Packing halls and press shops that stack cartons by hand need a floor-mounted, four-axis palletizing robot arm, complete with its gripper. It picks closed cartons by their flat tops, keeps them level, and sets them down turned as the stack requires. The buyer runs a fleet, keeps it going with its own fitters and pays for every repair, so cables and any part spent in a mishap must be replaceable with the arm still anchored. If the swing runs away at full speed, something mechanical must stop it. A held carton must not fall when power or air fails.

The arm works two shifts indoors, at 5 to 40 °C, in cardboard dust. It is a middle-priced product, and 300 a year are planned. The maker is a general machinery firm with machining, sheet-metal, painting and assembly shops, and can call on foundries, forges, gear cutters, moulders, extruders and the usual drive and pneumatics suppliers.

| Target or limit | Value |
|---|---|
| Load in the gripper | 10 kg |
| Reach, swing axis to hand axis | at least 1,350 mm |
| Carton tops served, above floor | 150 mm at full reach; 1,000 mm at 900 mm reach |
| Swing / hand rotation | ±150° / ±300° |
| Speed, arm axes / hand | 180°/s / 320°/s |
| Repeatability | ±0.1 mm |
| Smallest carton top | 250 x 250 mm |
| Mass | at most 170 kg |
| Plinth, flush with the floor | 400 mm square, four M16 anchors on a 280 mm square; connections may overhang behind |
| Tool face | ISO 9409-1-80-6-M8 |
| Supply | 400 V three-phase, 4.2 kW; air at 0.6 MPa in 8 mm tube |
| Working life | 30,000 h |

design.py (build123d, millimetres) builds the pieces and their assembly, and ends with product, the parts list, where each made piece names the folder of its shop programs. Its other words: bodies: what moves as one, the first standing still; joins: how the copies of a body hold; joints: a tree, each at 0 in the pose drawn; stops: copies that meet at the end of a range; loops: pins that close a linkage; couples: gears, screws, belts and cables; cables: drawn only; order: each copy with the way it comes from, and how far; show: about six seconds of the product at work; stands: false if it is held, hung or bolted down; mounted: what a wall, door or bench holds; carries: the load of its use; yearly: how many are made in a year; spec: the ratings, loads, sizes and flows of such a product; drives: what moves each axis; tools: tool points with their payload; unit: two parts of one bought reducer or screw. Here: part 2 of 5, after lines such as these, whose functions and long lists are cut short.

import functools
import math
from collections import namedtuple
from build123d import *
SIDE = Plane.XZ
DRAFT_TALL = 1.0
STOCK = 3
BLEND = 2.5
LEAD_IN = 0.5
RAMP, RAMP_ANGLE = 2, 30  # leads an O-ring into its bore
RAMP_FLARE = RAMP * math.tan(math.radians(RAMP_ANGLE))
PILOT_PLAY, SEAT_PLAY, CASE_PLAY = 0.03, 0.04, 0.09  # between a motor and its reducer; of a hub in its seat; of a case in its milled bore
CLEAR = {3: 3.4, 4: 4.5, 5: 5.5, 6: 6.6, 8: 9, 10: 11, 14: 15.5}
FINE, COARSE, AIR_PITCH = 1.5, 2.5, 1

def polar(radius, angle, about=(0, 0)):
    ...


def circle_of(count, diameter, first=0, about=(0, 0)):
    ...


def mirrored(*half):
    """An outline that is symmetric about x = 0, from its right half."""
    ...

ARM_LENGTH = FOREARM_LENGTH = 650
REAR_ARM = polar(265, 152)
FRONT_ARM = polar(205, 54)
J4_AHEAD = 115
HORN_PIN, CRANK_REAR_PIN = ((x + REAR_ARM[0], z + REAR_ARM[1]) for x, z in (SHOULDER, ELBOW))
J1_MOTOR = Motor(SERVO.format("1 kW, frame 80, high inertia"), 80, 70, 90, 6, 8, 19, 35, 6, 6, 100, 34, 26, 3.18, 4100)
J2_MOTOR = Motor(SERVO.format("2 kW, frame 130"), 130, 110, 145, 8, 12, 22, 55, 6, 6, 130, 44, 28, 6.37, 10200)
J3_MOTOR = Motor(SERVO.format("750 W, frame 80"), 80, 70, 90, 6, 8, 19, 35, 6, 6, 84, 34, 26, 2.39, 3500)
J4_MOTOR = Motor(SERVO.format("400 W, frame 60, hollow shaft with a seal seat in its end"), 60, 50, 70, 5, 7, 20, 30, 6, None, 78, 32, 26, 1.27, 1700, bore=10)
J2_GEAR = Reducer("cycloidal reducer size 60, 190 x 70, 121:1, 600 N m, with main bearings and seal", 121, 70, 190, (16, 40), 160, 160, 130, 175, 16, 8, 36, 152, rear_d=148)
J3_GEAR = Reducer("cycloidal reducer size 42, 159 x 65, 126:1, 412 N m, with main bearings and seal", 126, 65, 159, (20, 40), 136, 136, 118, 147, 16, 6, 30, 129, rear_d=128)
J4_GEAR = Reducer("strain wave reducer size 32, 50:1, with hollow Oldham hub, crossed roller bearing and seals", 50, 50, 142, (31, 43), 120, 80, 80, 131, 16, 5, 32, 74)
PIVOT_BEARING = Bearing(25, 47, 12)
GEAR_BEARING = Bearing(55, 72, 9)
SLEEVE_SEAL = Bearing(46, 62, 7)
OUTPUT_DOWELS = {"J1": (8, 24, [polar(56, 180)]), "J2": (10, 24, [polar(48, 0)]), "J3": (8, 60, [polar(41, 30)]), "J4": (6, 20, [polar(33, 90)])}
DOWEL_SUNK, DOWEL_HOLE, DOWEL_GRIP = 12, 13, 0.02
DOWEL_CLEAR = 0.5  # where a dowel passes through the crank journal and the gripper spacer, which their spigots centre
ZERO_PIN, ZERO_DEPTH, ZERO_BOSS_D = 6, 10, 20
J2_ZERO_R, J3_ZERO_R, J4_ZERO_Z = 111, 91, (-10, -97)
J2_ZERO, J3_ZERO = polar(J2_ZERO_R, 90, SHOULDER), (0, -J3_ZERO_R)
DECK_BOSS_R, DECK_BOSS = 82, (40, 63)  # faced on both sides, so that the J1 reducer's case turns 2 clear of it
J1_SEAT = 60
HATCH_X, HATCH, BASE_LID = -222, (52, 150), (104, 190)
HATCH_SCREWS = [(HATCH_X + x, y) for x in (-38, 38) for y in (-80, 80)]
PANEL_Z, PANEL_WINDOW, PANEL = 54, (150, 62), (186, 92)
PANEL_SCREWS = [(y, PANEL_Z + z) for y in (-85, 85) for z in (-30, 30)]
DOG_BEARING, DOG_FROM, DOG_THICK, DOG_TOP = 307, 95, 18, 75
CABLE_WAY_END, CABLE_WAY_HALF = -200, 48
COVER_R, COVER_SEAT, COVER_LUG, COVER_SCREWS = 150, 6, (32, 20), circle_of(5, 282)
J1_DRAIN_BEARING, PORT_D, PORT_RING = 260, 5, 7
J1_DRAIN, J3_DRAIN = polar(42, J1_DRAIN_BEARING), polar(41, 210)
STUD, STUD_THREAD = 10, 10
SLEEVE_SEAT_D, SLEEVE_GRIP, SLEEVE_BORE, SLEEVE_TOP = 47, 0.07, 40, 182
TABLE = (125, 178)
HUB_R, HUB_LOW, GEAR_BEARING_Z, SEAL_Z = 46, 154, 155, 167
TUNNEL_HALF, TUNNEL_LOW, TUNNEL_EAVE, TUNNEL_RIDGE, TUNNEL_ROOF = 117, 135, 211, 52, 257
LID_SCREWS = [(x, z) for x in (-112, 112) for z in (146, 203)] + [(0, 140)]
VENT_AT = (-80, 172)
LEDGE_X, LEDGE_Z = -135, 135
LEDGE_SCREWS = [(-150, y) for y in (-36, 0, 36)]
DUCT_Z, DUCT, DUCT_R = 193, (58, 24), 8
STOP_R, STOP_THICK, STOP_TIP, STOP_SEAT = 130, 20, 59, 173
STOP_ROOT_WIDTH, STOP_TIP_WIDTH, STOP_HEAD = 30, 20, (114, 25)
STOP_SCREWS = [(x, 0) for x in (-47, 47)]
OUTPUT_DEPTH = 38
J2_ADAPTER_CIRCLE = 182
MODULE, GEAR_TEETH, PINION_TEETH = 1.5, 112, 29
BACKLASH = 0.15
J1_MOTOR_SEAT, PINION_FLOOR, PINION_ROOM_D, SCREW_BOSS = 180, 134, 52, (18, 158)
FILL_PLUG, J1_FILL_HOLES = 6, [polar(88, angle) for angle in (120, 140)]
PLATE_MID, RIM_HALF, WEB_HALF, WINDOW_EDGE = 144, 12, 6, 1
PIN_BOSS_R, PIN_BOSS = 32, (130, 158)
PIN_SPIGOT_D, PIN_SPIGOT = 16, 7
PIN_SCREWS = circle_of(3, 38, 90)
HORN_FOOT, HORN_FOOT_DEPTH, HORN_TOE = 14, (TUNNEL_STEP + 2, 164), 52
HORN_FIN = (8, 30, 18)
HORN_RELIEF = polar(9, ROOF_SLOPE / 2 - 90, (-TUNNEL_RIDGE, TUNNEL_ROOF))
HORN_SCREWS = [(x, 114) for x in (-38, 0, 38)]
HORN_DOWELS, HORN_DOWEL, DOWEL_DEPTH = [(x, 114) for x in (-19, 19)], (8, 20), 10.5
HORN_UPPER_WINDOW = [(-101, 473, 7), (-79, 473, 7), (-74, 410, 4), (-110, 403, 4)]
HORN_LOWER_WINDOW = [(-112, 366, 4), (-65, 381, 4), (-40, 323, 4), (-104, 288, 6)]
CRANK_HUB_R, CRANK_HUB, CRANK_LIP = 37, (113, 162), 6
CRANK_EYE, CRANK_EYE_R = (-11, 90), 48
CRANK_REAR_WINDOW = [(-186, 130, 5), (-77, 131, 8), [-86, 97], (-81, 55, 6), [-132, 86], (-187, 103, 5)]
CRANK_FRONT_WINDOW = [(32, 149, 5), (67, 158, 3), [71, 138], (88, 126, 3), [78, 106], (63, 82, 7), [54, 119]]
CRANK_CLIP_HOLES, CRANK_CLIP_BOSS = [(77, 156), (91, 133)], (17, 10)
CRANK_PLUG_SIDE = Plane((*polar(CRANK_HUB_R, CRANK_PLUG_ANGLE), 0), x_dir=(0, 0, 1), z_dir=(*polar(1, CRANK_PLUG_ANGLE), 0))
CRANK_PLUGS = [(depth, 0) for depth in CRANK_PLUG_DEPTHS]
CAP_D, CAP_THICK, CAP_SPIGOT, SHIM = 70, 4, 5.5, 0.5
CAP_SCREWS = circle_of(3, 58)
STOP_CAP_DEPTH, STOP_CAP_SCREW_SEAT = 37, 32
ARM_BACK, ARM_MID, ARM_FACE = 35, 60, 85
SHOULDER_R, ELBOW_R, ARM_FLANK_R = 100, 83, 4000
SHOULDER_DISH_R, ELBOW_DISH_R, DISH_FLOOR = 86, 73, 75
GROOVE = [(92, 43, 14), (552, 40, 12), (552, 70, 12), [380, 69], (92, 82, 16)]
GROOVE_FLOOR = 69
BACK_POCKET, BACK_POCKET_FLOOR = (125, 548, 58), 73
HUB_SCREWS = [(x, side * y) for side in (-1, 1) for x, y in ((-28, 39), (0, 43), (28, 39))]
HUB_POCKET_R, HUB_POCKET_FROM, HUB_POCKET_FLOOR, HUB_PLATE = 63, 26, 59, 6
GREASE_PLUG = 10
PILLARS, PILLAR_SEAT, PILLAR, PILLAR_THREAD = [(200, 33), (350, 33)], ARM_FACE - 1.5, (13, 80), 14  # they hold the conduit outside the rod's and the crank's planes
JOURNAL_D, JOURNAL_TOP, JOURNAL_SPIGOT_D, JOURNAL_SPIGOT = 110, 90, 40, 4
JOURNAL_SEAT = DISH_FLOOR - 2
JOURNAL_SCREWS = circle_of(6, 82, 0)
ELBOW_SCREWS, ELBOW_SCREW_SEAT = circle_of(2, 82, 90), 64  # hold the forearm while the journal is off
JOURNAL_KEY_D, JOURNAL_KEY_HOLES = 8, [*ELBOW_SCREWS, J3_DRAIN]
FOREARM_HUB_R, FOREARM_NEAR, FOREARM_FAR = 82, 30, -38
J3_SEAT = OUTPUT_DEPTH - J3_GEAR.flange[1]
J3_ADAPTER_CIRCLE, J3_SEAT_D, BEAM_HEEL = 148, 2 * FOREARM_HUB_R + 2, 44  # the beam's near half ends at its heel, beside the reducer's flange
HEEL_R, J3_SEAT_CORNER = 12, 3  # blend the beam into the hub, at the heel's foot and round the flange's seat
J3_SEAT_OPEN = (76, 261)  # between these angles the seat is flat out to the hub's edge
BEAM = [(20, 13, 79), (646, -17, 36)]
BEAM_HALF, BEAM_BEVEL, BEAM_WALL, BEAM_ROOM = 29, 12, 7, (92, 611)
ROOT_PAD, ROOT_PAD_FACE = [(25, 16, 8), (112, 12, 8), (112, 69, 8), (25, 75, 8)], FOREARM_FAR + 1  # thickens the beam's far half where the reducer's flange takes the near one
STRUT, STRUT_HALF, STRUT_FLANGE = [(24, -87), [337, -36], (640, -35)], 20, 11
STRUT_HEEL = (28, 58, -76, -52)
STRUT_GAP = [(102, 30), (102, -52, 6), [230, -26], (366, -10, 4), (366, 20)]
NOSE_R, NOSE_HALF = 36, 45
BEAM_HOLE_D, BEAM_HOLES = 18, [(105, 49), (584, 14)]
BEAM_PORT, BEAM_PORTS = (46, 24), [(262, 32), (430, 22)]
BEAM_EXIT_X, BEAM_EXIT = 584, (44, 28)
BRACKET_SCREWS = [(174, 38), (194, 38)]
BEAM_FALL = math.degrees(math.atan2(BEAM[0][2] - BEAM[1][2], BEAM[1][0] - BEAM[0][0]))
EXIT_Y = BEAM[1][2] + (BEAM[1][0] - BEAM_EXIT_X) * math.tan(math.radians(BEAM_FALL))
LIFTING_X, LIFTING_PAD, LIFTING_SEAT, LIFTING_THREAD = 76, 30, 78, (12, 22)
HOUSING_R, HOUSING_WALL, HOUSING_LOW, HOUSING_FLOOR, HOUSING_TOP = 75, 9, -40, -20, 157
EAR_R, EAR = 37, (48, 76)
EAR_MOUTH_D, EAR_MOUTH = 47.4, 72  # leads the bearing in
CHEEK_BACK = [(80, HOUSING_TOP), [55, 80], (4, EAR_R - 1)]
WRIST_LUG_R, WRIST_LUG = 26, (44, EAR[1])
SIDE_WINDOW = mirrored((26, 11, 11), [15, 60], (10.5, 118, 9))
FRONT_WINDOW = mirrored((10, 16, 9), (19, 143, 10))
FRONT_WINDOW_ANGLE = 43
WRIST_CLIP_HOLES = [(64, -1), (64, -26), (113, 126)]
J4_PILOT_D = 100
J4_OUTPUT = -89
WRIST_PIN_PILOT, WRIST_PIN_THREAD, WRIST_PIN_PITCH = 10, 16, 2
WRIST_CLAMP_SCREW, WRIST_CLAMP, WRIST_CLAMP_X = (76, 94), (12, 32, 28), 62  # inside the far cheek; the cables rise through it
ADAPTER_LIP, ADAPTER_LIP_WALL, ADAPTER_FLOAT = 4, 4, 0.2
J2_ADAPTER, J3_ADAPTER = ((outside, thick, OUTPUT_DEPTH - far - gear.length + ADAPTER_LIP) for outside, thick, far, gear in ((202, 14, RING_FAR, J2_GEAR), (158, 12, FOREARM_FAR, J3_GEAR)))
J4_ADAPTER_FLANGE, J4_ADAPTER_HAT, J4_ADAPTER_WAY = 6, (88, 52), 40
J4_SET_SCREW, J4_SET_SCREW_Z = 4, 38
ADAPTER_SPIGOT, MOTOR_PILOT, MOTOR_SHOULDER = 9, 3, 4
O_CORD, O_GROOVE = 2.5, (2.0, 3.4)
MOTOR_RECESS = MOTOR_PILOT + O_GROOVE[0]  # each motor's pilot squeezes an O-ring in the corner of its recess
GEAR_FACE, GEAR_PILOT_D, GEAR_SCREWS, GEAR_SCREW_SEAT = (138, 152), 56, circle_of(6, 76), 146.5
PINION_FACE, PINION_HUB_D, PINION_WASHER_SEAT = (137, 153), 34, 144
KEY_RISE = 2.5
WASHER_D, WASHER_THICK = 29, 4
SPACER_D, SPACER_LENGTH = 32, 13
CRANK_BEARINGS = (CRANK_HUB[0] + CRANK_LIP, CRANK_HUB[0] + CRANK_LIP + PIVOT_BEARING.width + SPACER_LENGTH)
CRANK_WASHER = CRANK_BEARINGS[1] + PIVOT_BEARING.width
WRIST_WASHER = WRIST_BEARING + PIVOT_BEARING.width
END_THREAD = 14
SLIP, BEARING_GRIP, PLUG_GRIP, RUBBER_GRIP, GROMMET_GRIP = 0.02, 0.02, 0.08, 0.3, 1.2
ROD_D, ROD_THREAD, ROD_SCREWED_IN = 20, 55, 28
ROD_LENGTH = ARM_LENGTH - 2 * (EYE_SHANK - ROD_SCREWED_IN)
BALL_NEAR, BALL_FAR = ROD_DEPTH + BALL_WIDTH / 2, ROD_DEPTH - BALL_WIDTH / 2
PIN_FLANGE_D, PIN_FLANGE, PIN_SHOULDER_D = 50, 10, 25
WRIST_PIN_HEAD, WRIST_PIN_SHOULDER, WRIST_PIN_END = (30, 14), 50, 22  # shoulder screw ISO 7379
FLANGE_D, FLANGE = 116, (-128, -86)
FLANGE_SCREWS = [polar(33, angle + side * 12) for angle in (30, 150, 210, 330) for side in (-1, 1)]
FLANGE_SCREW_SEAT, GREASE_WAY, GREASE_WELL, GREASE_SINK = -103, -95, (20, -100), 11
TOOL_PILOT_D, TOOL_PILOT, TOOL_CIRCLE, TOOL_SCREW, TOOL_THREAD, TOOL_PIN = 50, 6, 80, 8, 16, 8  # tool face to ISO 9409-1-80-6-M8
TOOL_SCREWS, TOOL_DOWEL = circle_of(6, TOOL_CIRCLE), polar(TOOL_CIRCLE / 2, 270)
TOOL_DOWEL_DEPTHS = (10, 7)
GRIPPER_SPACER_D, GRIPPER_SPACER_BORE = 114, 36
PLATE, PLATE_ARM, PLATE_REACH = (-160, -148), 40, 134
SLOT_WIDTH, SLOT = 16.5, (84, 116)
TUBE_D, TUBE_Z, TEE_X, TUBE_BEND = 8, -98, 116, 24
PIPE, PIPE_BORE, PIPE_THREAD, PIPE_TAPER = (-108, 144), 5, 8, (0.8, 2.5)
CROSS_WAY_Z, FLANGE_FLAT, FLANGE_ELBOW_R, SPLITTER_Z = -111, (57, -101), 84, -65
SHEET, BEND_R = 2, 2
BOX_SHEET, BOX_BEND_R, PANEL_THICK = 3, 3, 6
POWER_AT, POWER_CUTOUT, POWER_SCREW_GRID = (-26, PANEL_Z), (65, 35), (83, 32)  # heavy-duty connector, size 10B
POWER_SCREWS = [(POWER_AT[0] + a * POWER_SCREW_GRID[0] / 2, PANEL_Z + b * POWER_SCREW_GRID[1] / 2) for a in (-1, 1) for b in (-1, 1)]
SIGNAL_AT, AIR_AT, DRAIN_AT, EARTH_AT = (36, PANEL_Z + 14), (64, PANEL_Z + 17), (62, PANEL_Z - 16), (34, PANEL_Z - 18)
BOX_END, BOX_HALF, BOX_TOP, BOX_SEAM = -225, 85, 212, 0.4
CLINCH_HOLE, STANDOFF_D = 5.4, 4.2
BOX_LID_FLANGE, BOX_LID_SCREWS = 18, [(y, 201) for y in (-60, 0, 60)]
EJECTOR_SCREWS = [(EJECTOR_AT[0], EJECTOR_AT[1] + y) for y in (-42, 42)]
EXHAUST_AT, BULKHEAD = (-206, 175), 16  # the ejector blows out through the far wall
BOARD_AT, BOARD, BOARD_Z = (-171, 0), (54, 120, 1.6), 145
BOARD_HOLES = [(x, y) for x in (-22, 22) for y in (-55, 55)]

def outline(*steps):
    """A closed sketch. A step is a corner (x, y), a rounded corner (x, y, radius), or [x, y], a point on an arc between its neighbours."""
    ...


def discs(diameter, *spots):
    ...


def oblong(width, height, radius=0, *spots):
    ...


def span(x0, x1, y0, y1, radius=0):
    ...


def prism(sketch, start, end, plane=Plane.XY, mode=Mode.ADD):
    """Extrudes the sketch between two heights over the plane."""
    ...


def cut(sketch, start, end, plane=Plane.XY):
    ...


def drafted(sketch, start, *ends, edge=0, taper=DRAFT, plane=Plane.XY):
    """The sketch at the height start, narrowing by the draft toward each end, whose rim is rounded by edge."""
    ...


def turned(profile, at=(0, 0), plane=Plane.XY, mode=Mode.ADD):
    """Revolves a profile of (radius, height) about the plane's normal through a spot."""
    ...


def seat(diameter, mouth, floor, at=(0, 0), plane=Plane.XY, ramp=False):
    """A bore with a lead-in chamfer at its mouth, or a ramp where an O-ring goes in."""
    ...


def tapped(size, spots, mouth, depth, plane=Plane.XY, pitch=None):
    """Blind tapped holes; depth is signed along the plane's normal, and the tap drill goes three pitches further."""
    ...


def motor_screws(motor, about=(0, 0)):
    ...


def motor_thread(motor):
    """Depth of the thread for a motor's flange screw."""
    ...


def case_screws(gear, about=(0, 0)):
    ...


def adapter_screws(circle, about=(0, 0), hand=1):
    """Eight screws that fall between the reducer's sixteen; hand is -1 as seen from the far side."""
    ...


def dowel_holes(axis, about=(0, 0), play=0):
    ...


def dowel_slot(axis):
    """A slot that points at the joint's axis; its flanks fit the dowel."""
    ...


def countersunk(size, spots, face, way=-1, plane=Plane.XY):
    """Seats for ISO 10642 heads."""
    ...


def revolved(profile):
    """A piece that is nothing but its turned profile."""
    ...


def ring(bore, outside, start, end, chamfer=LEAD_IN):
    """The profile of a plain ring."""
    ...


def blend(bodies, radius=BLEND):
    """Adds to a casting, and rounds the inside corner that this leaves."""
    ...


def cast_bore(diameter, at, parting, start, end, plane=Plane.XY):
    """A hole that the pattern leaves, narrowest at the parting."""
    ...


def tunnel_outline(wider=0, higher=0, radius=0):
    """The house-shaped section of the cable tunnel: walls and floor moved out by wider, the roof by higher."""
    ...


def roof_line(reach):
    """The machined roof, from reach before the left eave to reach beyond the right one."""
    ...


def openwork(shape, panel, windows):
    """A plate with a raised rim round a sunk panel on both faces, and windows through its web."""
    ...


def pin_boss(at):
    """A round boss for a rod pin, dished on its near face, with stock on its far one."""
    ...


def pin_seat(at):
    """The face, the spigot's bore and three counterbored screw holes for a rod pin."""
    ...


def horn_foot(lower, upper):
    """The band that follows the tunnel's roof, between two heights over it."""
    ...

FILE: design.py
@functools.cache
def horn_casting():
    shape = outline((*polar(PIN_BOSS_R - 2, 155, HORN_PIN), 6), [-138, 370], (-118, 218, 5), (-52, 263, 6), (46, 263, 5), [-33, 385], (*polar(PIN_BOSS_R - 1, 15, HORN_PIN), 6))
    panel = outline((-111, 486, 6), [-129, 370], (-114, 244, 6), (-56, 279, 6), (20, 279, 5), [-42, 383], (-66, 486, 6))
    with BuildPart() as horn:
        add(openwork(shape, panel, [outline(*HORN_UPPER_WINDOW), outline(*HORN_LOWER_WINDOW)]))
        pin_boss(HORN_PIN)
        add(drafted(outline(*horn_foot(-STOCK - 1, HORN_FOOT + 2)), PLATE_MID, HORN_FOOT_DEPTH[0] - 2, HORN_FOOT_DEPTH[1] + 2, taper=DRAFT_TALL))
        thick, high, half = HORN_FIN
        add(drafted(span(HORN_TOE - thick - 0.5, HORN_TOE - 0.5, TUNNEL_ROOF + 4, TUNNEL_ROOF + high, 3), PLATE_MID, PLATE_MID - half, PLATE_MID + half, edge=2))
    return horn.part


def make_horn():
    with BuildPart() as horn:
        add(horn_casting())
        pin_seat(HORN_PIN)
        ridge, eave, far_eave, far_ridge = roof_line(20)
        cut(outline(far_ridge, far_eave, (80, far_eave[1]), (80, TUNNEL_ROOF)), 90, 170)
        cut(discs(20, HORN_RELIEF), 90, 170)
        cut(oblong(300, 200, 0, (0, TUNNEL_ROOF)), 90, HORN_FOOT_DEPTH[0])
        cut(oblong(300, 200, 0, (0, TUNNEL_ROOF)), HORN_FOOT_DEPTH[1], 170)
        cut(span(-TUNNEL_RIDGE - 20, 80, TUNNEL_ROOF + HORN_FOOT, 290), 90, PIN_BOSS[0] - 4)
        for diameter, spots, depth in ((CLEAR[10], HORN_SCREWS, HORN_FOOT), (HORN_DOWEL[0], HORN_DOWELS, DOWEL_DEPTH)):
            cut(discs(diameter, *spots), -TUNNEL_ROOF, -TUNNEL_ROOF - depth, SIDE)
    return horn.part


@functools.cache
def crank_casting():
    rear, front, hub = ([(*polar(radius - 1, angle, about), 6) for angle in angles] for about, radius, angles in
                        ((REAR_ARM, PIN_BOSS_R, (-105, 100)), (FRONT_ARM, PIN_BOSS_R, (95, -25)), ((0, 0), CRANK_HUB_R, (-35, 235))))
    shape = outline(*rear, [-60, 155], *front, [81, 66], *hub, [-124, 57])
    panel = outline((-203, 143, 5), [-60, 146], (97, 181, 5), (123, 138, 5), [73, 70], (33, 6, 5), (-24, -4, 5), [-120, 65], (-203, 97, 5))
    with BuildPart() as crank:
        add(openwork(shape, panel, [outline(*CRANK_REAR_WINDOW), outline(*CRANK_FRONT_WINDOW), discs(2 * CRANK_EYE_R, CRANK_EYE)]))
        pin_boss(REAR_ARM)
        for spot in CRANK_CLIP_HOLES:
            add(drafted(discs(CRANK_CLIP_BOSS[0], spot), PLATE_MID, *(PLATE_MID + side * CRANK_CLIP_BOSS[1] for side in (-1, 1)), edge=2, taper=3))
        pin_boss(FRONT_ARM)
        add(drafted(discs(2 * CRANK_HUB_R), PLATE_MID, CRANK_HUB[0] - 2, CRANK_HUB[1] + 2))
        cast_bore(PIVOT_BEARING.outside - 12, (0, 0), PLATE_MID, CRANK_HUB[0] - 2, CRANK_HUB[1] + 2)
    return crank.part


def make_crank():
    with BuildPart() as crank:
        add(crank_casting())
        pin_seat(REAR_ARM)
        pin_seat(FRONT_ARM)
        cut(discs(2 * CRANK_HUB_R + 4), CRANK_HUB[0] - 2, CRANK_HUB[0])
        cut(discs(2 * CRANK_HUB_R + 4), CRANK_HUB[1], CRANK_HUB[1] + 2)
        seat(PIVOT_BEARING.outside, CRANK_HUB[1], CRANK_HUB[0] + CRANK_LIP)
        cut(discs(PIVOT_BEARING.outside - 6), *CRANK_HUB)
        tapped(4, CAP_SCREWS, CRANK_HUB[1], -10)
        cut(discs(4, *CRANK_CLIP_HOLES), *PIN_BOSS)
        cut(discs(FILL_PLUG, *CRANK_PLUGS), 1, PIVOT_BEARING.outside / 2 - CRANK_HUB_R - 1, CRANK_PLUG_SIDE)
    return crank.part


def arm_outline():
    """Two round hubs, joined by hollow flanks that are tangent to both."""
    near, far = ARM_FLANK_R + SHOULDER_R, ARM_FLANK_R + ELBOW_R
    x = (near**2 - far**2 + ARM_LENGTH**2) / (2 * ARM_LENGTH)
    y = math.sqrt(near**2 - x**2)
    root, tip = (x * SHOULDER_R / near, y * SHOULDER_R / near), (ARM_LENGTH + (x - ARM_LENGTH) * ELBOW_R / far, y * ELBOW_R / far)
    return outline(root, [-SHOULDER_R, 0], (root[0], -root[1]), [x, ARM_FLANK_R - y], (tip[0], -tip[1]), [ARM_LENGTH + ELBOW_R, 0], tip, [x, y - ARM_FLANK_R])


def hub_pocket(side, gap=0):
    """The D-shaped pocket round one row of the shoulder's screws, or what lies in it with a gap all round."""
    radius, start = HUB_POCKET_R - gap, HUB_POCKET_FROM + gap
    x = math.sqrt(radius**2 - start**2)
    return outline((-x, side * start, 11 - gap), [0, side * radius], (x, side * start, 11 - gap))


@functools.cache
def lower_arm_body():
    with BuildPart() as arm:
        add(drafted(arm_outline(), ARM_MID, ARM_BACK, ARM_FACE, edge=4, taper=2))
        for x, radius in ((0, SHOULDER_DISH_R), (ARM_LENGTH, ELBOW_DISH_R)):
            add(drafted(discs(2 * radius, (x, 0)), ARM_FACE, DISH_FLOOR, edge=6, taper=20), mode=Mode.SUBTRACT)
        for side in (-1, 1):
            groove = outline(*(type(step)((step[0], side * step[1], *step[2:])) for step in GROOVE))
            add(drafted(groove, ARM_FACE, GROOVE_FLOOR, edge=7, taper=12), mode=Mode.SUBTRACT)
        fillet([e for face in arm.faces().group_by(Axis.Z)[-1] for wire in face.inner_wires() for e in wire.edges()], 2)
    return arm.part


def lower_arm_room():
    """The cored channel in the arm's back"""
    return drafted(span(*BACK_POCKET[:2], -BACK_POCKET[2] / 2, BACK_POCKET[2] / 2, 20), ARM_BACK, BACK_POCKET_FLOOR, edge=8, taper=3)


def at_elbow(*spots):
    return [(ARM_LENGTH + x, y) for x, y in spots]


ARM_ZEROS = [(J2_ZERO_R, 0), *at_elbow((-J3_ZERO_R, 0))]


def make_lower_arm():
    elbow = (ARM_LENGTH, 0)
    with BuildPart() as arm:
        add(lower_arm_body())
        add(lower_arm_room(), mode=Mode.SUBTRACT)
        seat(J2_GEAR.output_d, ARM_BACK, OUTPUT_DEPTH)
        seat(J3_GEAR.output_d, ARM_BACK, OUTPUT_DEPTH, elbow)
        for side in (-1, 1):
            cut(hub_pocket(side), HUB_POCKET_FLOOR, ARM_FACE)
        cut(discs(CLEAR[14], *HUB_SCREWS), ARM_BACK, ARM_FACE)
        cut(discs(GREASE_PLUG), ARM_BACK, ARM_FACE)
        cut(dowel_slot("J2"), OUTPUT_DEPTH, OUTPUT_DEPTH + DOWEL_HOLE)
        cut(discs(ZERO_PIN, *ARM_ZEROS), ARM_BACK, ARM_BACK + ZERO_DEPTH)
        cut(discs(PILLAR[0] + 3, *PILLARS), PILLAR_SEAT, ARM_FACE)
        tapped(8, PILLARS, PILLAR_SEAT, -PILLAR_THREAD)
        cut(discs(JOURNAL_D + 2, elbow), JOURNAL_SEAT, ARM_FACE)
        seat(JOURNAL_SPIGOT_D, JOURNAL_SEAT, JOURNAL_SEAT - JOURNAL_SPIGOT - 1, elbow)
        cut(discs(CLEAR[10], *at_elbow(*JOURNAL_SCREWS)), ARM_BACK, ARM_FACE)
        cut(discs(CLEAR[8], *at_elbow(*ELBOW_SCREWS)), ARM_BACK, ARM_FACE)
        cut(discs(15, *at_elbow(*ELBOW_SCREWS)), ELBOW_SCREW_SEAT, ARM_FACE)
        cut(dowel_holes("J3", elbow), ARM_BACK, ARM_FACE)
        tapped(FILL_PLUG, at_elbow(J3_DRAIN), JOURNAL_SEAT, -12)
        cut(discs(PORT_D, *at_elbow(J3_DRAIN)), ARM_BACK, ARM_FACE)
    return arm.part


def beam_section(x, wall=0):
    """The forearm beam's section at x: a box with bevelled corners, ridged above and below for draft."""
    (x0, *start), (x1, *end) = BEAM
    low, top = (a + (b - a) * (x - x0) / (x1 - x0) for a, b in zip(start, end))
    half, bevel, low, top = BEAM_HALF - wall, BEAM_BEVEL - 0.6 * wall, low + wall, top - wall
    fall = (half - bevel) * math.tan(math.radians(2))
    right = [(half - bevel, low + fall, 5), (half, low + bevel, 4), (half, top - bevel, 4), (half - bevel, top - fall, 5)]
    return Plane((x, 0, 0), x_dir=(0, 0, -1), z_dir=(1, 0, 0)) * outline((0, low), *right, (0, top), *mirrored(*right)[4:])


@functools.cache
def forearm_body():
    root, bow, tip = STRUT
    with BuildPart() as web:
        add(drafted(outline((root[0] + 6, root[1] + 4), [bow[0], bow[1] + 3], (tip[0] - 6, tip[1] + 3), (tip[0] - 6, 5), (root[0] + 6, 35)), 0, -WEB_HALF, WEB_HALF))
        for side in (-1, 1):
            add(drafted(outline(*STRUT_GAP), side * WEB_HALF, 0, taper=6), mode=Mode.SUBTRACT)
        add(drafted(outline((*root, 4), bow, (*tip, 4), (tip[0], tip[1] + STRUT_FLANGE, 4), [bow[0], bow[1] + STRUT_FLANGE], (root[0], root[1] + STRUT_FLANGE, 4)), 0, -STRUT_HALF, STRUT_HALF, edge=2.5, taper=2))
        fillet(web.edges(Select.NEW).sort_by(SortBy.LENGTH)[-2:], BLEND)
    with BuildPart() as body:
        loft([beam_section(x) for x, *_ in BEAM], ruled=True)
        blend(web.part)
        add(drafted(span(*STRUT_HEEL, 2), 0, -STRUT_HALF, STRUT_HALF, taper=2))
        add(drafted(discs(2 * FOREARM_HUB_R), 0, J3_SEAT + STOCK, FOREARM_FAR - STOCK))
        add(drafted(outline(*ROOT_PAD), 0, ROOT_PAD_FACE, edge=3))
        add(drafted(discs(2 * NOSE_R, (FOREARM_LENGTH, 0)), 0, -NOSE_HALF - 2, NOSE_HALF + 2))
        add(drafted(span(-ZERO_BOSS_D / 2, ZERO_BOSS_D / 2, -J3_ZERO_R - ZERO_BOSS_D / 2, -J3_GEAR.body_d / 2, 9), 0, -ZERO_DEPTH, FOREARM_NEAR - 1, edge=2))
        add(drafted(oblong(LIFTING_PAD, 20, 2, (LIFTING_X, LIFTING_SEAT - 8)), 0, -LIFTING_PAD / 2, LIFTING_PAD / 2))
        for relief, corner in ((discs(J3_SEAT_D - 5), J3_SEAT_CORNER), (span(0, BEAM_HEEL, 40, 100, HEEL_R + 2), HEEL_R)):
            add(drafted(relief, FOREARM_NEAR, J3_SEAT + STOCK, edge=corner), mode=Mode.SUBTRACT)
        cast_bore(J3_GEAR.body_d - 7, (0, 0), 0, FOREARM_FAR - STOCK, FOREARM_NEAR)
        cast_bore(PIVOT_BEARING.bore - 7, (FOREARM_LENGTH, 0), 0, -NOSE_HALF - 2, NOSE_HALF + 2)
    return body.part


def beam_openings():
    """Two ports in the beam's far side, and an exit that stands square to its top"""
    (length, width), square = BEAM_EXIT, Pos(BEAM_EXIT_X, EXIT_Y) * Rot(0, 0, -BEAM_FALL)
    return [*(drafted(oblong(*BEAM_PORT, 10, port), -10, -BEAM_HALF - 20) for port in BEAM_PORTS),
            drafted(square * span(-length / 2, length / 2, -20, 30, 6), 0, -width / 2, width / 2, edge=4)]


@functools.cache
def forearm_room():
    """The cable way through the beam"""
    with BuildPart() as room:
        loft([beam_section(x, BEAM_WALL) for x in BEAM_ROOM], ruled=True)
        add(beam_openings())
    return room.part


def make_forearm():
    nose = (FOREARM_LENGTH, 0)
    open_from, open_to = (polar(J3_SEAT_D / 2, angle) for angle in J3_SEAT_OPEN)
    with BuildPart() as forearm:
        add(forearm_body())
        add(forearm_room(), mode=Mode.SUBTRACT)
        with BuildPart(mode=Mode.SUBTRACT) as flange_seat:
            prism(discs(J3_SEAT_D), J3_SEAT, FOREARM_NEAR)
            fillet(flange_seat.edges().group_by(Axis.Z)[0], J3_SEAT_CORNER)
        cut(outline((0, 0), open_from, [-J3_SEAT_D / 2, 0], open_to), J3_SEAT, FOREARM_NEAR)
        seat(J3_GEAR.body_d, J3_SEAT, FOREARM_FAR, ramp=True)
        tapped(6, case_screws(J3_GEAR), J3_SEAT, -17)
        cut(discs(2 * FOREARM_HUB_R + 4), FOREARM_FAR - STOCK, FOREARM_FAR)
        seat(J3_GEAR.body_d, FOREARM_FAR, J3_SEAT, ramp=True)
        tapped(6, adapter_screws(J3_ADAPTER_CIRCLE), FOREARM_FAR, 15)
        for side in (-1, 1):
            cut(discs(2 * NOSE_R + 4, nose), side * NOSE_HALF, side * (NOSE_HALF + 2))
            seat(PIVOT_BEARING.bore, side * NOSE_HALF, 0, nose)
        cut(discs(BEAM_HOLE_D, *BEAM_HOLES), 0, BEAM_HALF)
        cut(discs(5, *BRACKET_SCREWS), -BEAM_HALF, 0)
        cut(discs(ZERO_PIN, J3_ZERO), -ZERO_DEPTH, FOREARM_NEAR)
        cut(oblong(LIFTING_PAD + 2, 10, 0, (LIFTING_X, LIFTING_SEAT + 5)), -BEAM_HALF, BEAM_HALF)
        tapped(LIFTING_THREAD[0], [(LIFTING_X, 0)], -LIFTING_SEAT, LIFTING_THREAD[1], SIDE)
    return forearm.part


def housing_plan(radius):
    """The wrist housing from above: round about J4 in front, with two flat cheeks that run back to the pivot."""
    return outline((J4_AHEAD, -radius), [J4_AHEAD + radius, 0], (J4_AHEAD, radius), (-60, radius), (-60, -radius))


@functools.cache
def wrist_housing_body():
    with BuildPart() as body:
        add(drafted(outline((-6, HOUSING_LOW + 4), (30, HOUSING_LOW - STOCK - 1), (200, HOUSING_LOW - STOCK - 1), (200, HOUSING_TOP), *CHEEK_BACK), 0, -90, 90, taper=DRAFT_TALL, plane=SIDE))
        prism(housing_plan(HOUSING_R), -60, 200, mode=Mode.INTERSECT)
        fillet([e for e in body.edges() if abs(e.center().Y) > 20 and e.center().Z > 30 and all(v.Z > 30 for v in e.vertices()) and e.bounding_box().size.X > 20], 3)
        blend(drafted(discs(2 * EAR_R + 2), 0, -EAR[1] - 2, EAR[1] + 2, taper=DRAFT_TALL, plane=SIDE))
        blend(drafted(discs(2 * WRIST_LUG_R + 1, FRONT_ARM), WRIST_LUG[0], WRIST_LUG[1] + 2, taper=2, plane=SIDE))
    return body.part


@functools.cache
def wrist_housing_room():
    """The core: the motor's room, the fork between the ears, and four windows."""
    inner = HOUSING_R - HOUSING_WALL
    with BuildPart() as room:
        prism(housing_plan(inner), HOUSING_FLOOR, 210)
        fillet(room.edges().group_by(Axis.Z)[0].filter_by(lambda edge: edge.center().X > 0), 4)
        prism(span(-60, J4_AHEAD - HOUSING_R + 2, -inner, inner), -60, HOUSING_FLOOR)
        prism(discs(J4_PILOT_D - 2 * STOCK, (J4_AHEAD, 0)), -60, HOUSING_FLOOR)
        for side in (-1, 1):
            add(drafted(discs(2 * EAR_R - 2), side * (inner + 1), side * EAR[0], edge=3, taper=5, plane=SIDE), mode=Mode.SUBTRACT)
        for side in (-1, 1):
            add(drafted(discs(PIVOT_BEARING.outside - 7), side * (EAR[1] + 3), side * (EAR[0] - 1), plane=SIDE))
        add(drafted(discs(2 * WRIST_LUG_R - 2, FRONT_ARM), inner + 1, WRIST_LUG[0] + 1, edge=3, taper=5, plane=SIDE), mode=Mode.SUBTRACT)
        for angle, window in ((90, SIDE_WINDOW), (-90, SIDE_WINDOW), (FRONT_WINDOW_ANGLE, FRONT_WINDOW), (-FRONT_WINDOW_ANGLE, FRONT_WINDOW)):
            prism(outline(*window), 45, HOUSING_R + 1, Plane((J4_AHEAD, 0, 0), x_dir=(*polar(1, angle + 90), 0), z_dir=(*polar(1, angle), 0)))
    return room.part


def make_wrist_housing():
    with BuildPart() as housing:
        add(wrist_housing_body())
        add(wrist_housing_room(), mode=Mode.SUBTRACT)
        cut(oblong(500, 200), HOUSING_LOW - 10, HOUSING_LOW)
        seat(J4_PILOT_D, HOUSING_LOW, HOUSING_FLOOR, (J4_AHEAD, 0))
        tapped(5, case_screws(J4_GEAR, (J4_AHEAD, 0)), HOUSING_LOW, 14)
        for side in (-1, 1):
            cut(discs(2 * EAR_R + 6), side * EAR[1], side * (EAR[1] + 2), SIDE)
            seat(EAR_MOUTH_D, side * EAR[1], side * EAR_MOUTH, plane=SIDE)
            cut(discs(PIVOT_BEARING.outside), side * EAR_MOUTH, 0, SIDE)
            tapped(4, CAP_SCREWS, side * EAR[1], -side * 10, SIDE)
        cut(discs(2 * WRIST_LUG_R + 4, FRONT_ARM), WRIST_LUG[1], WRIST_LUG[1] + 2, SIDE)
        seat(ROD_D, WRIST_LUG[1], WRIST_LUG[1] - WRIST_PIN_PILOT, FRONT_ARM, SIDE)
        cut(discs(WRIST_PIN_THREAD, FRONT_ARM), WRIST_LUG[0], WRIST_LUG[1], SIDE)
        for side in (-1, 1):
            tapped(4, WRIST_CLIP_HOLES, side * HOUSING_R, -side * (HOUSING_WALL + 3), SIDE)
        cut(discs(CLEAR[4], WRIST_CLAMP_SCREW), -HOUSING_R, HOUSING_WALL - HOUSING_R, SIDE)
        cut(discs(ZERO_PIN, (0, J4_ZERO_Z[0])), J4_AHEAD, J4_AHEAD + HOUSING_R, Plane.YZ)
    return housing.part


# ---------------------------------------------------------------- turned and milled pieces

SLEEVE = [(SLEEVE_BORE / 2, DECK_BOSS[0] - 3, 1.5), (25, DECK_BOSS[0] - 3, LEAD_IN), (25, DECK_BOSS[0]), ((SLEEVE_SEAT_D + SLEEVE_GRIP) / 2, DECK_BOSS[0]), ((SLEEVE_SEAT_D + SLEEVE_GRIP) / 2, J1_SEAT - 3),
          (SLEEVE_SEAL.bore / 2, J1_SEAT - 1), (SLEEVE_SEAL.bore / 2, SLEEVE_TOP - 2), (SLEEVE_SEAL.bore / 2 - 0.7, SLEEVE_TOP), (SLEEVE_BORE / 2, SLEEVE_TOP, 1.5)]


def make_cable_sleeve():
    """Pressed into the base; it keeps the cables off the turning gears, and the seal runs on it"""
    return revolved(SLEEVE)


def stop_outline():
    tip, root, (length, height) = STOP_TIP_WIDTH / 2, STOP_ROOT_WIDTH / 2, STOP_HEAD
    return outline(*mirrored((tip, STOP_TIP, 2), (tip, DOG_TOP + 5), (root, STOP_SEAT, 5), (length / 2, STOP_SEAT), (length / 2, STOP_SEAT + height, 2)))


def make_stop_finger():
    """Meets the base's dog at 171 degrees. In an overrun it takes the arm's 550 J by bending 17 degrees under its head, at 18 kN.
    Bent so, it is 59 wide, and still lifts out through its slot; it is taken out and looked at after every overrun"""
    with BuildPart() as finger:
        prism(stop_outline(), -STOP_THICK / 2, STOP_THICK / 2)
        cut(discs(CLEAR[10], *STOP_SCREWS), -STOP_SEAT, -STOP_SEAT - STOP_HEAD[1], SIDE)
    return finger.part


def gear_outline(teeth):
    """Involute teeth of 20 degrees, the first on +x."""
    pitch_r = MODULE * teeth / 2
    base_r, root_r, tip_r = pitch_r * math.cos(math.radians(20)), pitch_r - 1.25 * MODULE, pitch_r + MODULE
    involute = lambda r: math.tan(math.acos(base_r / r)) - math.acos(base_r / r)
    half = lambda r: math.degrees((math.pi * MODULE - BACKLASH) / 4 / pitch_r + involute(pitch_r) - involute(max(r, base_r)))
    steps = []
    for k in range(teeth):
        at = lambda r, side: polar(r, 360 * k / teeth + side * half(r))
        steps += [at(root_r, -1), list(at(pitch_r, -1)), at(tip_r, -1), list(at(tip_r, 0)), at(tip_r, 1), list(at(pitch_r, 1)), at(root_r, 1)]
    return outline(*steps)


def centre_gear_profile(stock=0):
    tip, hub = MODULE * (GEAR_TEETH + 2) / 2, (GEAR_BEARING.bore + BEARING_GRIP) / 2 + stock
    return [(24.5, GEAR_FACE[0] + 4), (GEAR_PILOT_D / 2 - stock, GEAR_FACE[0] + 4), (GEAR_PILOT_D / 2 - stock, GEAR_FACE[0], LEAD_IN), (tip, GEAR_FACE[0]), (tip, GEAR_FACE[1]),
            (30, GEAR_FACE[1], 1), (30, GEAR_BEARING_Z), (hub, GEAR_BEARING_Z), (hub, GEAR_BEARING_Z + GEAR_BEARING.width, LEAD_IN), (24.5, GEAR_BEARING_Z + GEAR_BEARING.width)]

def make_centre_gear():
    """Screwed to the sun of the J1 reducer"""
    with BuildPart() as gear:
        turned(centre_gear_profile())
        prism(gear_outline(GEAR_TEETH), GEAR_FACE[0] - 1, TABLE[1], mode=Mode.INTERSECT)
        cut(discs(CLEAR[5], *GEAR_SCREWS), *GEAR_FACE)
        cut(discs(10, *GEAR_SCREWS), GEAR_SCREW_SEAT, GEAR_FACE[1])
    return gear.part


def pinion_profile(stock=0):
    tip, bore, top = MODULE * (PINION_TEETH + 2) / 2, J1_MOTOR.shaft / 2 - stock, J1_MOTOR_SEAT - MOTOR_SHOULDER
    return [(bore, PINION_WASHER_SEAT), (WASHER_D / 2 + 1, PINION_WASHER_SEAT, 0.8), (WASHER_D / 2 + 1, PINION_FACE[0], LEAD_IN), (tip, PINION_FACE[0]), (tip, PINION_FACE[1]),
            (PINION_HUB_D / 2, PINION_FACE[1], 1), (PINION_HUB_D / 2, top, LEAD_IN), (bore, top, LEAD_IN)]


def keyway(motor):
    """For a DIN 6885 key."""
    return span(0, motor.shaft / 2 + KEY_RISE + 0.3, -motor.key / 2, motor.key / 2)


def make_pinion():
    """Keyed to the J1 motor"""
    with BuildPart() as pinion:
        turned(pinion_profile())
        prism(gear_outline(PINION_TEETH), PINION_FACE[0] - 1, J1_MOTOR_SEAT, mode=Mode.INTERSECT)
        cut(keyway(J1_MOTOR), PINION_FACE[0], J1_MOTOR_SEAT)
    return pinion.part


def o_ring_groove(diameter, middle):
    """Profile points of a groove in an outside diameter, in the order of rising height."""
    r, depth, half = diameter / 2, O_GROOVE[0], O_GROOVE[1] / 2
    return [(r, middle - half), (r - depth, middle - half), (r - depth, middle + half), (r, middle + half)]


def adapter_profile(size, gear, motor):
    (outside, thick, reach), spigot, lip, way = size, gear.pilot_d - ADAPTER_FLOAT, (gear.rear_d - PILOT_PLAY) / 2, gear.input_d / 2 + 8
    hollow = gear.rear_d / 2 - ADAPTER_LIP_WALL
    return [(way, -ADAPTER_SPIGOT, LEAD_IN), (hollow, -ADAPTER_SPIGOT, 1), (hollow, -reach, LEAD_IN), (lip, -reach, LEAD_IN), (lip, -ADAPTER_SPIGOT), (spigot / 2, -ADAPTER_SPIGOT, 1),
            *o_ring_groove(spigot, -ADAPTER_SPIGOT / 2), (spigot / 2, 0), (outside / 2, 0, LEAD_IN), (outside / 2, thick, 1),
            (motor.pilot / 2, thick, LEAD_IN), (motor.pilot / 2, thick - MOTOR_RECESS), (way, thick - MOTOR_RECESS)]


def fill_holes(motor):
    """One to fill the reducer with grease and one to vent it, beside the motor."""
    return circle_of(2, motor.frame + 14)


def motor_adapter(size, gear, motor, circle):
    """Its lip centres the motor in the reducer's own case; its spigot floats in the casting, and closes the grease room"""
    with BuildPart() as adapter:
        turned(adapter_profile(size, gear, motor))
        cut(discs(CLEAR[gear.screw], *adapter_screws(circle, hand=-1)), 0, size[1])
        tapped(motor.screw, motor_screws(motor), size[1], -motor_thread(motor))
        cut(discs(FILL_PLUG, *fill_holes(motor)), -ADAPTER_SPIGOT - 3, size[1])
        cut(discs(PORT_D, *fill_holes(motor)), -size[2], 0)
    return adapter.part


def make_j2_adapter():
    return motor_adapter(J2_ADAPTER, J2_GEAR, J2_MOTOR, J2_ADAPTER_CIRCLE)


def make_j3_adapter():
    return motor_adapter(J3_ADAPTER, J3_GEAR, J3_MOTOR, J3_ADAPTER_CIRCLE)


J4_ADAPTER = [(30, 2), (J4_GEAR.pilot_d / 2, 2), (J4_GEAR.pilot_d / 2, RAMP - J4_ADAPTER_FLANGE), (J4_GEAR.pilot_d / 2 + RAMP_FLARE, -J4_ADAPTER_FLANGE),
              (J4_GEAR.flange_d / 2, -J4_ADAPTER_FLANGE, LEAD_IN), (J4_GEAR.flange_d / 2, 0, LEAD_IN),
              ((J4_PILOT_D - CASE_PLAY) / 2, 0), ((J4_PILOT_D - CASE_PLAY) / 2, 12, 1), (J4_ADAPTER_HAT[0] / 2, 12), (J4_ADAPTER_HAT[0] / 2, J4_ADAPTER_HAT[1], 1),
              (J4_MOTOR.pilot / 2, J4_ADAPTER_HAT[1], LEAD_IN), (J4_MOTOR.pilot / 2, J4_ADAPTER_HAT[1] - MOTOR_RECESS), (J4_ADAPTER_WAY / 2, J4_ADAPTER_HAT[1] - MOTOR_RECESS), (J4_ADAPTER_WAY / 2, 32), (30, 32)]
J4_KEY_SIDE = Plane((-J4_ADAPTER_HAT[0] / 2, 0, J4_SET_SCREW_Z), x_dir=(0, 1, 0), z_dir=(-1, 0, 0))


def make_j4_adapter():
    """Clamped between the wrist housing and the reducer; its hat carries the motor, and has a plugged hole for the hub's set screw and for spent grease."""
    with BuildPart() as adapter:
        turned(J4_ADAPTER)
        cut(discs(CLEAR[5], *case_screws(J4_GEAR)), -J4_ADAPTER_FLANGE, 0)
        tapped(5, motor_screws(J4_MOTOR), J4_ADAPTER_HAT[1], -motor_thread(J4_MOTOR))
        cut(discs(FILL_PLUG), 0, -12, J4_KEY_SIDE)
        cut(discs(PORT_D), 0, -J4_ADAPTER_HAT[0] / 2, J4_KEY_SIDE)
    return adapter.part


JOURNAL = [(0, JOURNAL_SEAT - JOURNAL_SPIGOT), ((JOURNAL_SPIGOT_D - SEAT_PLAY) / 2, JOURNAL_SEAT - JOURNAL_SPIGOT, LEAD_IN), ((JOURNAL_SPIGOT_D - SEAT_PLAY) / 2, JOURNAL_SEAT),
           (JOURNAL_D / 2, JOURNAL_SEAT, LEAD_IN), (JOURNAL_D / 2, JOURNAL_TOP, 1.5), (SPACER_D / 2, JOURNAL_TOP, 3), (SPACER_D / 2, CRANK_BEARINGS[0]),
           (PIVOT_BEARING.bore / 2, CRANK_BEARINGS[0]), (PIVOT_BEARING.bore / 2, CRANK_WASHER - 0.5, LEAD_IN), (0, CRANK_WASHER - 0.5)]
JOURNAL_SCREW_SEAT = JOURNAL_TOP - 10


def make_crank_journal():
    """Its six screws also hold the lower arm to the J3 reducer's output; a key reaches the arm's own two screws and its grease plug through the small holes."""
    with BuildPart() as journal:
        turned(JOURNAL)
        cut(discs(CLEAR[10], *JOURNAL_SCREWS), JOURNAL_SEAT, JOURNAL_TOP)
        cut(discs(18, *JOURNAL_SCREWS), JOURNAL_SCREW_SEAT, JOURNAL_TOP)
        cut(discs(JOURNAL_KEY_D, *JOURNAL_KEY_HOLES), JOURNAL_SEAT, JOURNAL_TOP)
        cut(dowel_holes("J3", play=DOWEL_CLEAR), JOURNAL_SEAT, JOURNAL_TOP)
        tapped(6, [(0, 0)], CRANK_WASHER - 0.5, -END_THREAD)
    return journal.part


PIN_R = (ROD_D - SLIP) / 2
ROD_PIN = [(0, BALL_FAR + 0.5), (PIN_R, BALL_FAR + 0.5, LEAD_IN), (PIN_R, BALL_NEAR), (PIN_SHOULDER_D / 2, BALL_NEAR), (PIN_SHOULDER_D / 2, PIN_BOSS[0] - PIN_FLANGE),
           (PIN_FLANGE_D / 2, PIN_BOSS[0] - PIN_FLANGE, LEAD_IN), (PIN_FLANGE_D / 2, PIN_BOSS[0], LEAD_IN), ((PIN_SPIGOT_D - SLIP) / 2, PIN_BOSS[0]),
           ((PIN_SPIGOT_D - SLIP) / 2, PIN_BOSS[0] + PIN_SPIGOT, LEAD_IN), (0, PIN_BOSS[0] + PIN_SPIGOT)]


def make_rod_pin():
    with BuildPart() as pin:
        turned(ROD_PIN)
        cut(discs(6, *PIN_SCREWS), PIN_BOSS[0] - PIN_FLANGE, PIN_BOSS[0])
        tapped(6, [(0, 0)], BALL_FAR + 0.5, END_THREAD)
    return pin.part


SHAFT_HALF = WRIST_WASHER - 0.5
WRIST_SHAFT = [(0, -SHAFT_HALF), ((PIVOT_BEARING.bore - SLIP) / 2, -SHAFT_HALF, LEAD_IN), ((PIVOT_BEARING.bore - SLIP) / 2, SHAFT_HALF, LEAD_IN), (0, SHAFT_HALF)]


def make_wrist_shaft():
    """Its end screws clamp both inner rings and both spacers against the forearm's nose"""
    with BuildPart() as shaft:
        turned(WRIST_SHAFT)
        for side in (-1, 1):
            tapped(6, [(0, 0)], side * SHAFT_HALF, -side * END_THREAD)
    return shaft.part


INNER_SPACER = ring(PIVOT_BEARING.bore + 0.2, SPACER_D, 0, SPACER_LENGTH, 0.3)
OUTER_SPACER = ring(PIVOT_BEARING.outside - 6, PIVOT_BEARING.outside - 0.2, 0, SPACER_LENGTH, 0.3)
PIN_BUSH = ring(ROD_D + 0.2, WRIST_PIN_HEAD[0], WRIST_LUG[1], BALL_FAR, LEAD_IN)
VACUUM_PIPE = [(PIPE_BORE / 2, PIPE[0]), (TUBE_D / 2, PIPE[0], LEAD_IN), (TUBE_D / 2, PIPE[1] - PIPE_TAPER[1]), (TUBE_D / 2 - PIPE_TAPER[0], PIPE[1]), (PIPE_BORE / 2, PIPE[1])]
END_WASHER = [(CLEAR[6] / 2, 0), (WASHER_D / 2, 0, 0.3), (WASHER_D / 2, WASHER_THICK, LEAD_IN), (1.12 * 6, WASHER_THICK), (CLEAR[6] / 2, WASHER_THICK - 1.12 * 6 + CLEAR[6] / 2)]
PIVOT_CAP = [(0, 0), (20.5, 0), (20.5, -CAP_SPIGOT), ((PIVOT_BEARING.outside - 0.1) / 2, -CAP_SPIGOT, LEAD_IN), ((PIVOT_BEARING.outside - 0.1) / 2, 0), (CAP_D / 2, 0), (CAP_D / 2, CAP_THICK, LEAD_IN), (0, CAP_THICK)]
STOP_CAP = [(0, STOP_CAP_DEPTH - CAP_THICK), (PIVOT_CAP[1][0], STOP_CAP_DEPTH - CAP_THICK), *PIVOT_CAP[2:6], (CAP_D / 2, STOP_CAP_DEPTH, LEAD_IN), (0, STOP_CAP_DEPTH)]
TIE_ROD = [(0, 0), (ROD_D / 2, 0, 1.2), (ROD_D / 2, ROD_LENGTH, 1.2), (0, ROD_LENGTH)]


def make_inner_spacer():
    return revolved(INNER_SPACER)


def make_outer_spacer():
    return revolved(OUTER_SPACER)


def make_pin_bush():
    """Stands the upper rod's ball off the wrist's lug."""
    return revolved(PIN_BUSH)


def make_vacuum_pipe():
    """Screwed into the tool flange; it turns with it, inside the J4 motor's shaft. Its tapered tip slides through the shaft's lip seal and into the union"""
    return revolved(VACUUM_PIPE)


def make_end_washer():
    return revolved(END_WASHER)


def make_tie_rod():
    return revolved(TIE_ROD)


def make_pivot_cap():
    with BuildPart() as cap:
        turned(PIVOT_CAP)
        cut(discs(CLEAR[4], *CAP_SCREWS), 0, CAP_THICK)
        countersunk(4, CAP_SCREWS, CAP_THICK)
    return cap.part


def make_stop_cap():
    """Holds the near bearing of the wrist pivot, and is the hard stop that keeps the upper rod from its dead centre."""
    with BuildPart() as cap:
        turned(STOP_CAP)
        cut(discs(CLEAR[4], *CAP_SCREWS), 0, STOP_CAP_DEPTH)
        cut(discs(8, *CAP_SCREWS), STOP_CAP_SCREW_SEAT, STOP_CAP_DEPTH)
    return cap.part


TOOL_FLANGE = [(0, FLANGE[0] + TOOL_PILOT), (TOOL_PILOT_D / 2, FLANGE[0] + TOOL_PILOT), (TOOL_PILOT_D / 2, FLANGE[0], LEAD_IN), (FLANGE_D / 2, FLANGE[0], 1), (FLANGE_D / 2, FLANGE[1], LEAD_IN),
               (J4_GEAR.output_d / 2, FLANGE[1], LEAD_IN), (J4_GEAR.output_d / 2, J4_OUTPUT), (GREASE_WELL[0] / 2, J4_OUTPUT), (GREASE_WELL[0] / 2, GREASE_WELL[1]), (0, GREASE_WELL[1])]
GREASE_SIDE = Plane((-FLANGE_D / 2, 0, GREASE_WAY), x_dir=(0, 1, 0), z_dir=(-1, 0, 0))
VACUUM_SIDE = Plane((0, FLANGE_FLAT[0], CROSS_WAY_Z), x_dir=(0, 0, 1), z_dir=(0, 1, 0))


def make_tool_flange():
    """Cross ways lead grease in to the reducer, and the vacuum from the pipe out to the gripper"""
    pin, _, dowels = OUTPUT_DOWELS["J4"]
    with BuildPart() as flange:
        turned(TOOL_FLANGE)
        cut(discs(CLEAR[6], *FLANGE_SCREWS), *FLANGE)
        cut(discs(11, *FLANGE_SCREWS), FLANGE[0], FLANGE_SCREW_SEAT)
        cut(discs(pin - DOWEL_GRIP, *dowels), J4_OUTPUT, J4_OUTPUT - DOWEL_HOLE)
        tapped(TOOL_SCREW, TOOL_SCREWS, FLANGE[0], TOOL_THREAD)
        cut(discs(TOOL_PIN, TOOL_DOWEL), FLANGE[0], FLANGE[0] + TOOL_DOWEL_DEPTHS[0])
        cut(discs(FILL_PLUG), 0, -12, GREASE_SIDE)
        turned([(0, 0), (GREASE_SINK / 2, 0), (0, -GREASE_SINK / 2)], plane=GREASE_SIDE, mode=Mode.SUBTRACT)
        cut(discs(PORT_D), 0, -FLANGE_D / 2 + 8, GREASE_SIDE)
        tapped(TUBE_D, [(0, 0)], GREASE_WELL[1], -PIPE_THREAD - 3, pitch=AIR_PITCH)
        cut(span(-20, 20, FLANGE_FLAT[0], FLANGE_D), FLANGE[0], FLANGE_FLAT[1])
        tapped(STUD, [(0, 0)], 0, -STUD_THREAD, VACUUM_SIDE, AIR_PITCH)
        cut(discs(PORT_D), 0, -FLANGE_FLAT[0], VACUUM_SIDE)
        cut(discs(ZERO_PIN, (0, J4_ZERO_Z[1])), FLANGE_D / 2, FLANGE_D / 2 - ZERO_DEPTH, Plane.YZ)
    return flange.part


TOOL_SPIGOT_R = (TOOL_PILOT_D - SEAT_PLAY) / 2
GRIPPER_SPACER = [(GRIPPER_SPACER_BORE / 2, PLATE[1] - 4), (TOOL_SPIGOT_R, PLATE[1] - 4, LEAD_IN), (TOOL_SPIGOT_R, PLATE[1]), (GRIPPER_SPACER_D / 2, PLATE[1], LEAD_IN), (GRIPPER_SPACER_D / 2, FLANGE[0], LEAD_IN),
                  (TOOL_SPIGOT_R, FLANGE[0]), (TOOL_SPIGOT_R, FLANGE[0] + TOOL_PILOT - 1, LEAD_IN), (GRIPPER_SPACER_BORE / 2, FLANGE[0] + TOOL_PILOT - 1)]


def make_gripper_spacer():
    with BuildPart() as spacer:
        turned(GRIPPER_SPACER)
        cut(discs(CLEAR[TOOL_SCREW], *TOOL_SCREWS), PLATE[1], FLANGE[0])
        cut(discs(TOOL_PIN + DOWEL_CLEAR, TOOL_DOWEL), PLATE[1], FLANGE[0])
    return spacer.part


def plate_outline():
    """A cross of four arms on the diagonals, with deep round corners between them."""
    half, steps = PLATE_ARM / 2, []
    for angle in range(45, 360, 90):
        steps += [(*polar(half, angle + turn, polar(PLATE_REACH, angle)), 8) for turn in (-90, 90)] + [(*polar(half * math.sqrt(2) + 18, angle + 45), 50)]
    return outline(*steps)


def plate_slot(angle):
    with BuildSketch() as slot:
        with Locations(polar(sum(SLOT) / 2, angle)):
            SlotCenterToCenter(SLOT[1] - SLOT[0], SLOT_WIDTH, rotation=angle)
    return slot.sketch


def make_gripper_plate():
    with BuildPart() as plate:
        prism(plate_outline(), *PLATE)
        seat(TOOL_PILOT_D, PLATE[1], PLATE[0])
        cut(discs(CLEAR[TOOL_SCREW], *TOOL_SCREWS), *PLATE)
        cut(discs(TOOL_PIN, TOOL_DOWEL), PLATE[1], PLATE[1] - TOOL_DOWEL_DEPTHS[1])
        for angle in range(45, 360, 90):
            cut(plate_slot(angle), *PLATE)
    return plate.part


# ---------------------------------------------------------------- sheet pieces and the board


def make_side_lid():
    with BuildPart() as lid:
        prism(tunnel_outline(radius=4), 0, SHEET)
        cut(discs(CLEAR[4], *LID_SCREWS), 0, SHEET)
        cut(discs(12.5, VENT_AT), 0, SHEET)
    return lid.part


def make_base_lid():
    with BuildPart() as lid:
        prism(oblong(*BASE_LID, 5, (HATCH_X, 0)), 0, SHEET)
        cut(discs(CLEAR[5], *HATCH_SCREWS), 0, SHEET)
    return lid.part


def make_bottom_cover():
    """Shuts the cables in, between the feet"""
    with BuildPart() as cover:
        prism(discs(2 * COVER_R) + span(CABLE_WAY_END + 2, 0, 2 - CABLE_WAY_HALF, CABLE_WAY_HALF - 2, 8), 0, SHEET)
        cut(discs(CLEAR[5], *COVER_SCREWS), 0, SHEET)
    return cover.part


def make_hub_plate():
    """Hard steel under a row of the shoulder's screws, so that their heads don't sink into the arm."""
    with BuildPart() as plate:
        prism(hub_pocket(1, 0.5), 0, HUB_PLATE)
        cut(discs(CLEAR[14], *(spot for spot in HUB_SCREWS if spot[1] > 0)), 0, HUB_PLATE)
    return plate.part


PANEL_THREADS = [(20, SIGNAL_AT), (BULKHEAD, AIR_AT), (BULKHEAD, DRAIN_AT), (5, EARTH_AT), *((4, spot) for spot in POWER_SCREWS)]


def make_connector_panel():
    """On the trunk's rear face"""
    with BuildPart() as panel:
        prism(oblong(*PANEL, 5, (0, PANEL_Z)), 0, PANEL_THICK)
        cut(oblong(*POWER_CUTOUT, 2, POWER_AT), 0, PANEL_THICK)
        cut(discs(CLEAR[5], *PANEL_SCREWS), 0, PANEL_THICK)
        for size, spot in PANEL_THREADS:
            cut(discs(size, spot), 0, PANEL_THICK)
    return panel.part


def bent(*corners, thick=SHEET, radius=BEND_R):
    """The section of a strip along its outside corners, counterclockwise, with the metal on the left."""
    lefts = [((a[1] - b[1]) / math.dist(a, b), (b[0] - a[0]) / math.dist(a, b)) for a, b in zip(corners, corners[1:])]
    shifts = [lefts[0], *((p[0] + q[0], p[1] + q[1]) for p, q in zip(lefts, lefts[1:])), lefts[-1]]
    inside = [(x + thick * u, y + thick * v) for (x, y), (u, v) in zip(corners, shifts)]
    return outline(corners[0], *((*c, radius + thick) for c in corners[1:-1]), corners[-1], inside[-1], *((*c, radius) for c in inside[-2:0:-1]), inside[0])


BOX_WALL_TOP = BOX_TOP - SHEET
BOX_FLOOR, BOX_SETBACK, LID_SETBACK = LEDGE_Z + BOX_SHEET, BOX_SHEET + BOX_BEND_R, SHEET + BEND_R
BOX_OPENING, BOX_OPENING_Z = (DUCT[0] + 4, DUCT[1] + 4), DUCT_Z - 2
BOARD_POSTS = [(BOARD_AT[0] + x, BOARD_AT[1] + y) for x, y in BOARD_HOLES]


def make_rear_box():
    """A folded tray; its end walls reach across the long ones, so that its corners are shut."""
    stock = dict(thick=BOX_SHEET, radius=BOX_BEND_R)
    with BuildPart() as box:
        prism(bent((BOX_END, BOX_TOP), (BOX_END, LEDGE_Z), (LEDGE_X, LEDGE_Z), (LEDGE_X, BOX_WALL_TOP), **stock), -BOX_HALF + BOX_SETBACK + 1, BOX_HALF - BOX_SETBACK - 1, SIDE)
        prism(bent((-BOX_HALF, BOX_WALL_TOP), (-BOX_HALF, LEDGE_Z), (BOX_HALF, LEDGE_Z), (BOX_HALF, BOX_WALL_TOP), **stock), BOX_END + BOX_SETBACK + 1, LEDGE_X - BOX_SETBACK - 1, Plane.YZ)
        for x, top in ((BOX_END, BOX_TOP), (LEDGE_X - BOX_SHEET, BOX_WALL_TOP)):
            prism(span(BOX_SHEET + BOX_SEAM - BOX_HALF, BOX_HALF - BOX_SHEET - BOX_SEAM, LEDGE_Z + BOX_SETBACK + 1, top), x, x + BOX_SHEET, Plane.YZ)
        for side in (-1, 1):
            prism(span(BOX_END, LEDGE_X, LEDGE_Z + BOX_SETBACK + 1, BOX_WALL_TOP), side * (BOX_HALF - BOX_SHEET), side * BOX_HALF, SIDE)
        cut(oblong(*BOX_OPENING, 8, (0, BOX_OPENING_Z)), LEDGE_X - BOX_SHEET, LEDGE_X, Plane.YZ)
        cut(discs(CLEAR[4], *BOX_LID_SCREWS), BOX_END, BOX_END + BOX_SHEET, Plane.YZ)
        cut(discs(BULKHEAD + 0.5, EXHAUST_AT), -BOX_HALF, BOX_SHEET - BOX_HALF, SIDE)
        for diameter, spots in ((CLEAR[5], LEDGE_SCREWS), (CLINCH_HOLE, EJECTOR_SCREWS), (STANDOFF_D, BOARD_POSTS)):
            cut(discs(diameter, *spots), LEDGE_Z, BOX_FLOOR)
    return box.part


def make_rear_lid():
    """Lies on the box's walls; its flange is screwed to the inside of the rear one."""
    flange_x, half = BOX_END + BOX_SHEET, BOX_HALF - BOX_SETBACK - 1
    with BuildPart() as lid:
        prism(bent((LEDGE_X, BOX_TOP), (flange_x, BOX_TOP), (flange_x, BOX_TOP - BOX_LID_FLANGE)), -half, half, SIDE)
        prism(span(flange_x + LID_SETBACK + 1, LEDGE_X, -BOX_HALF, BOX_HALF), BOX_WALL_TOP, BOX_TOP)
        cut(discs(CLINCH_HOLE, *BOX_LID_SCREWS), flange_x, flange_x + SHEET, Plane.YZ)
    return lid.part
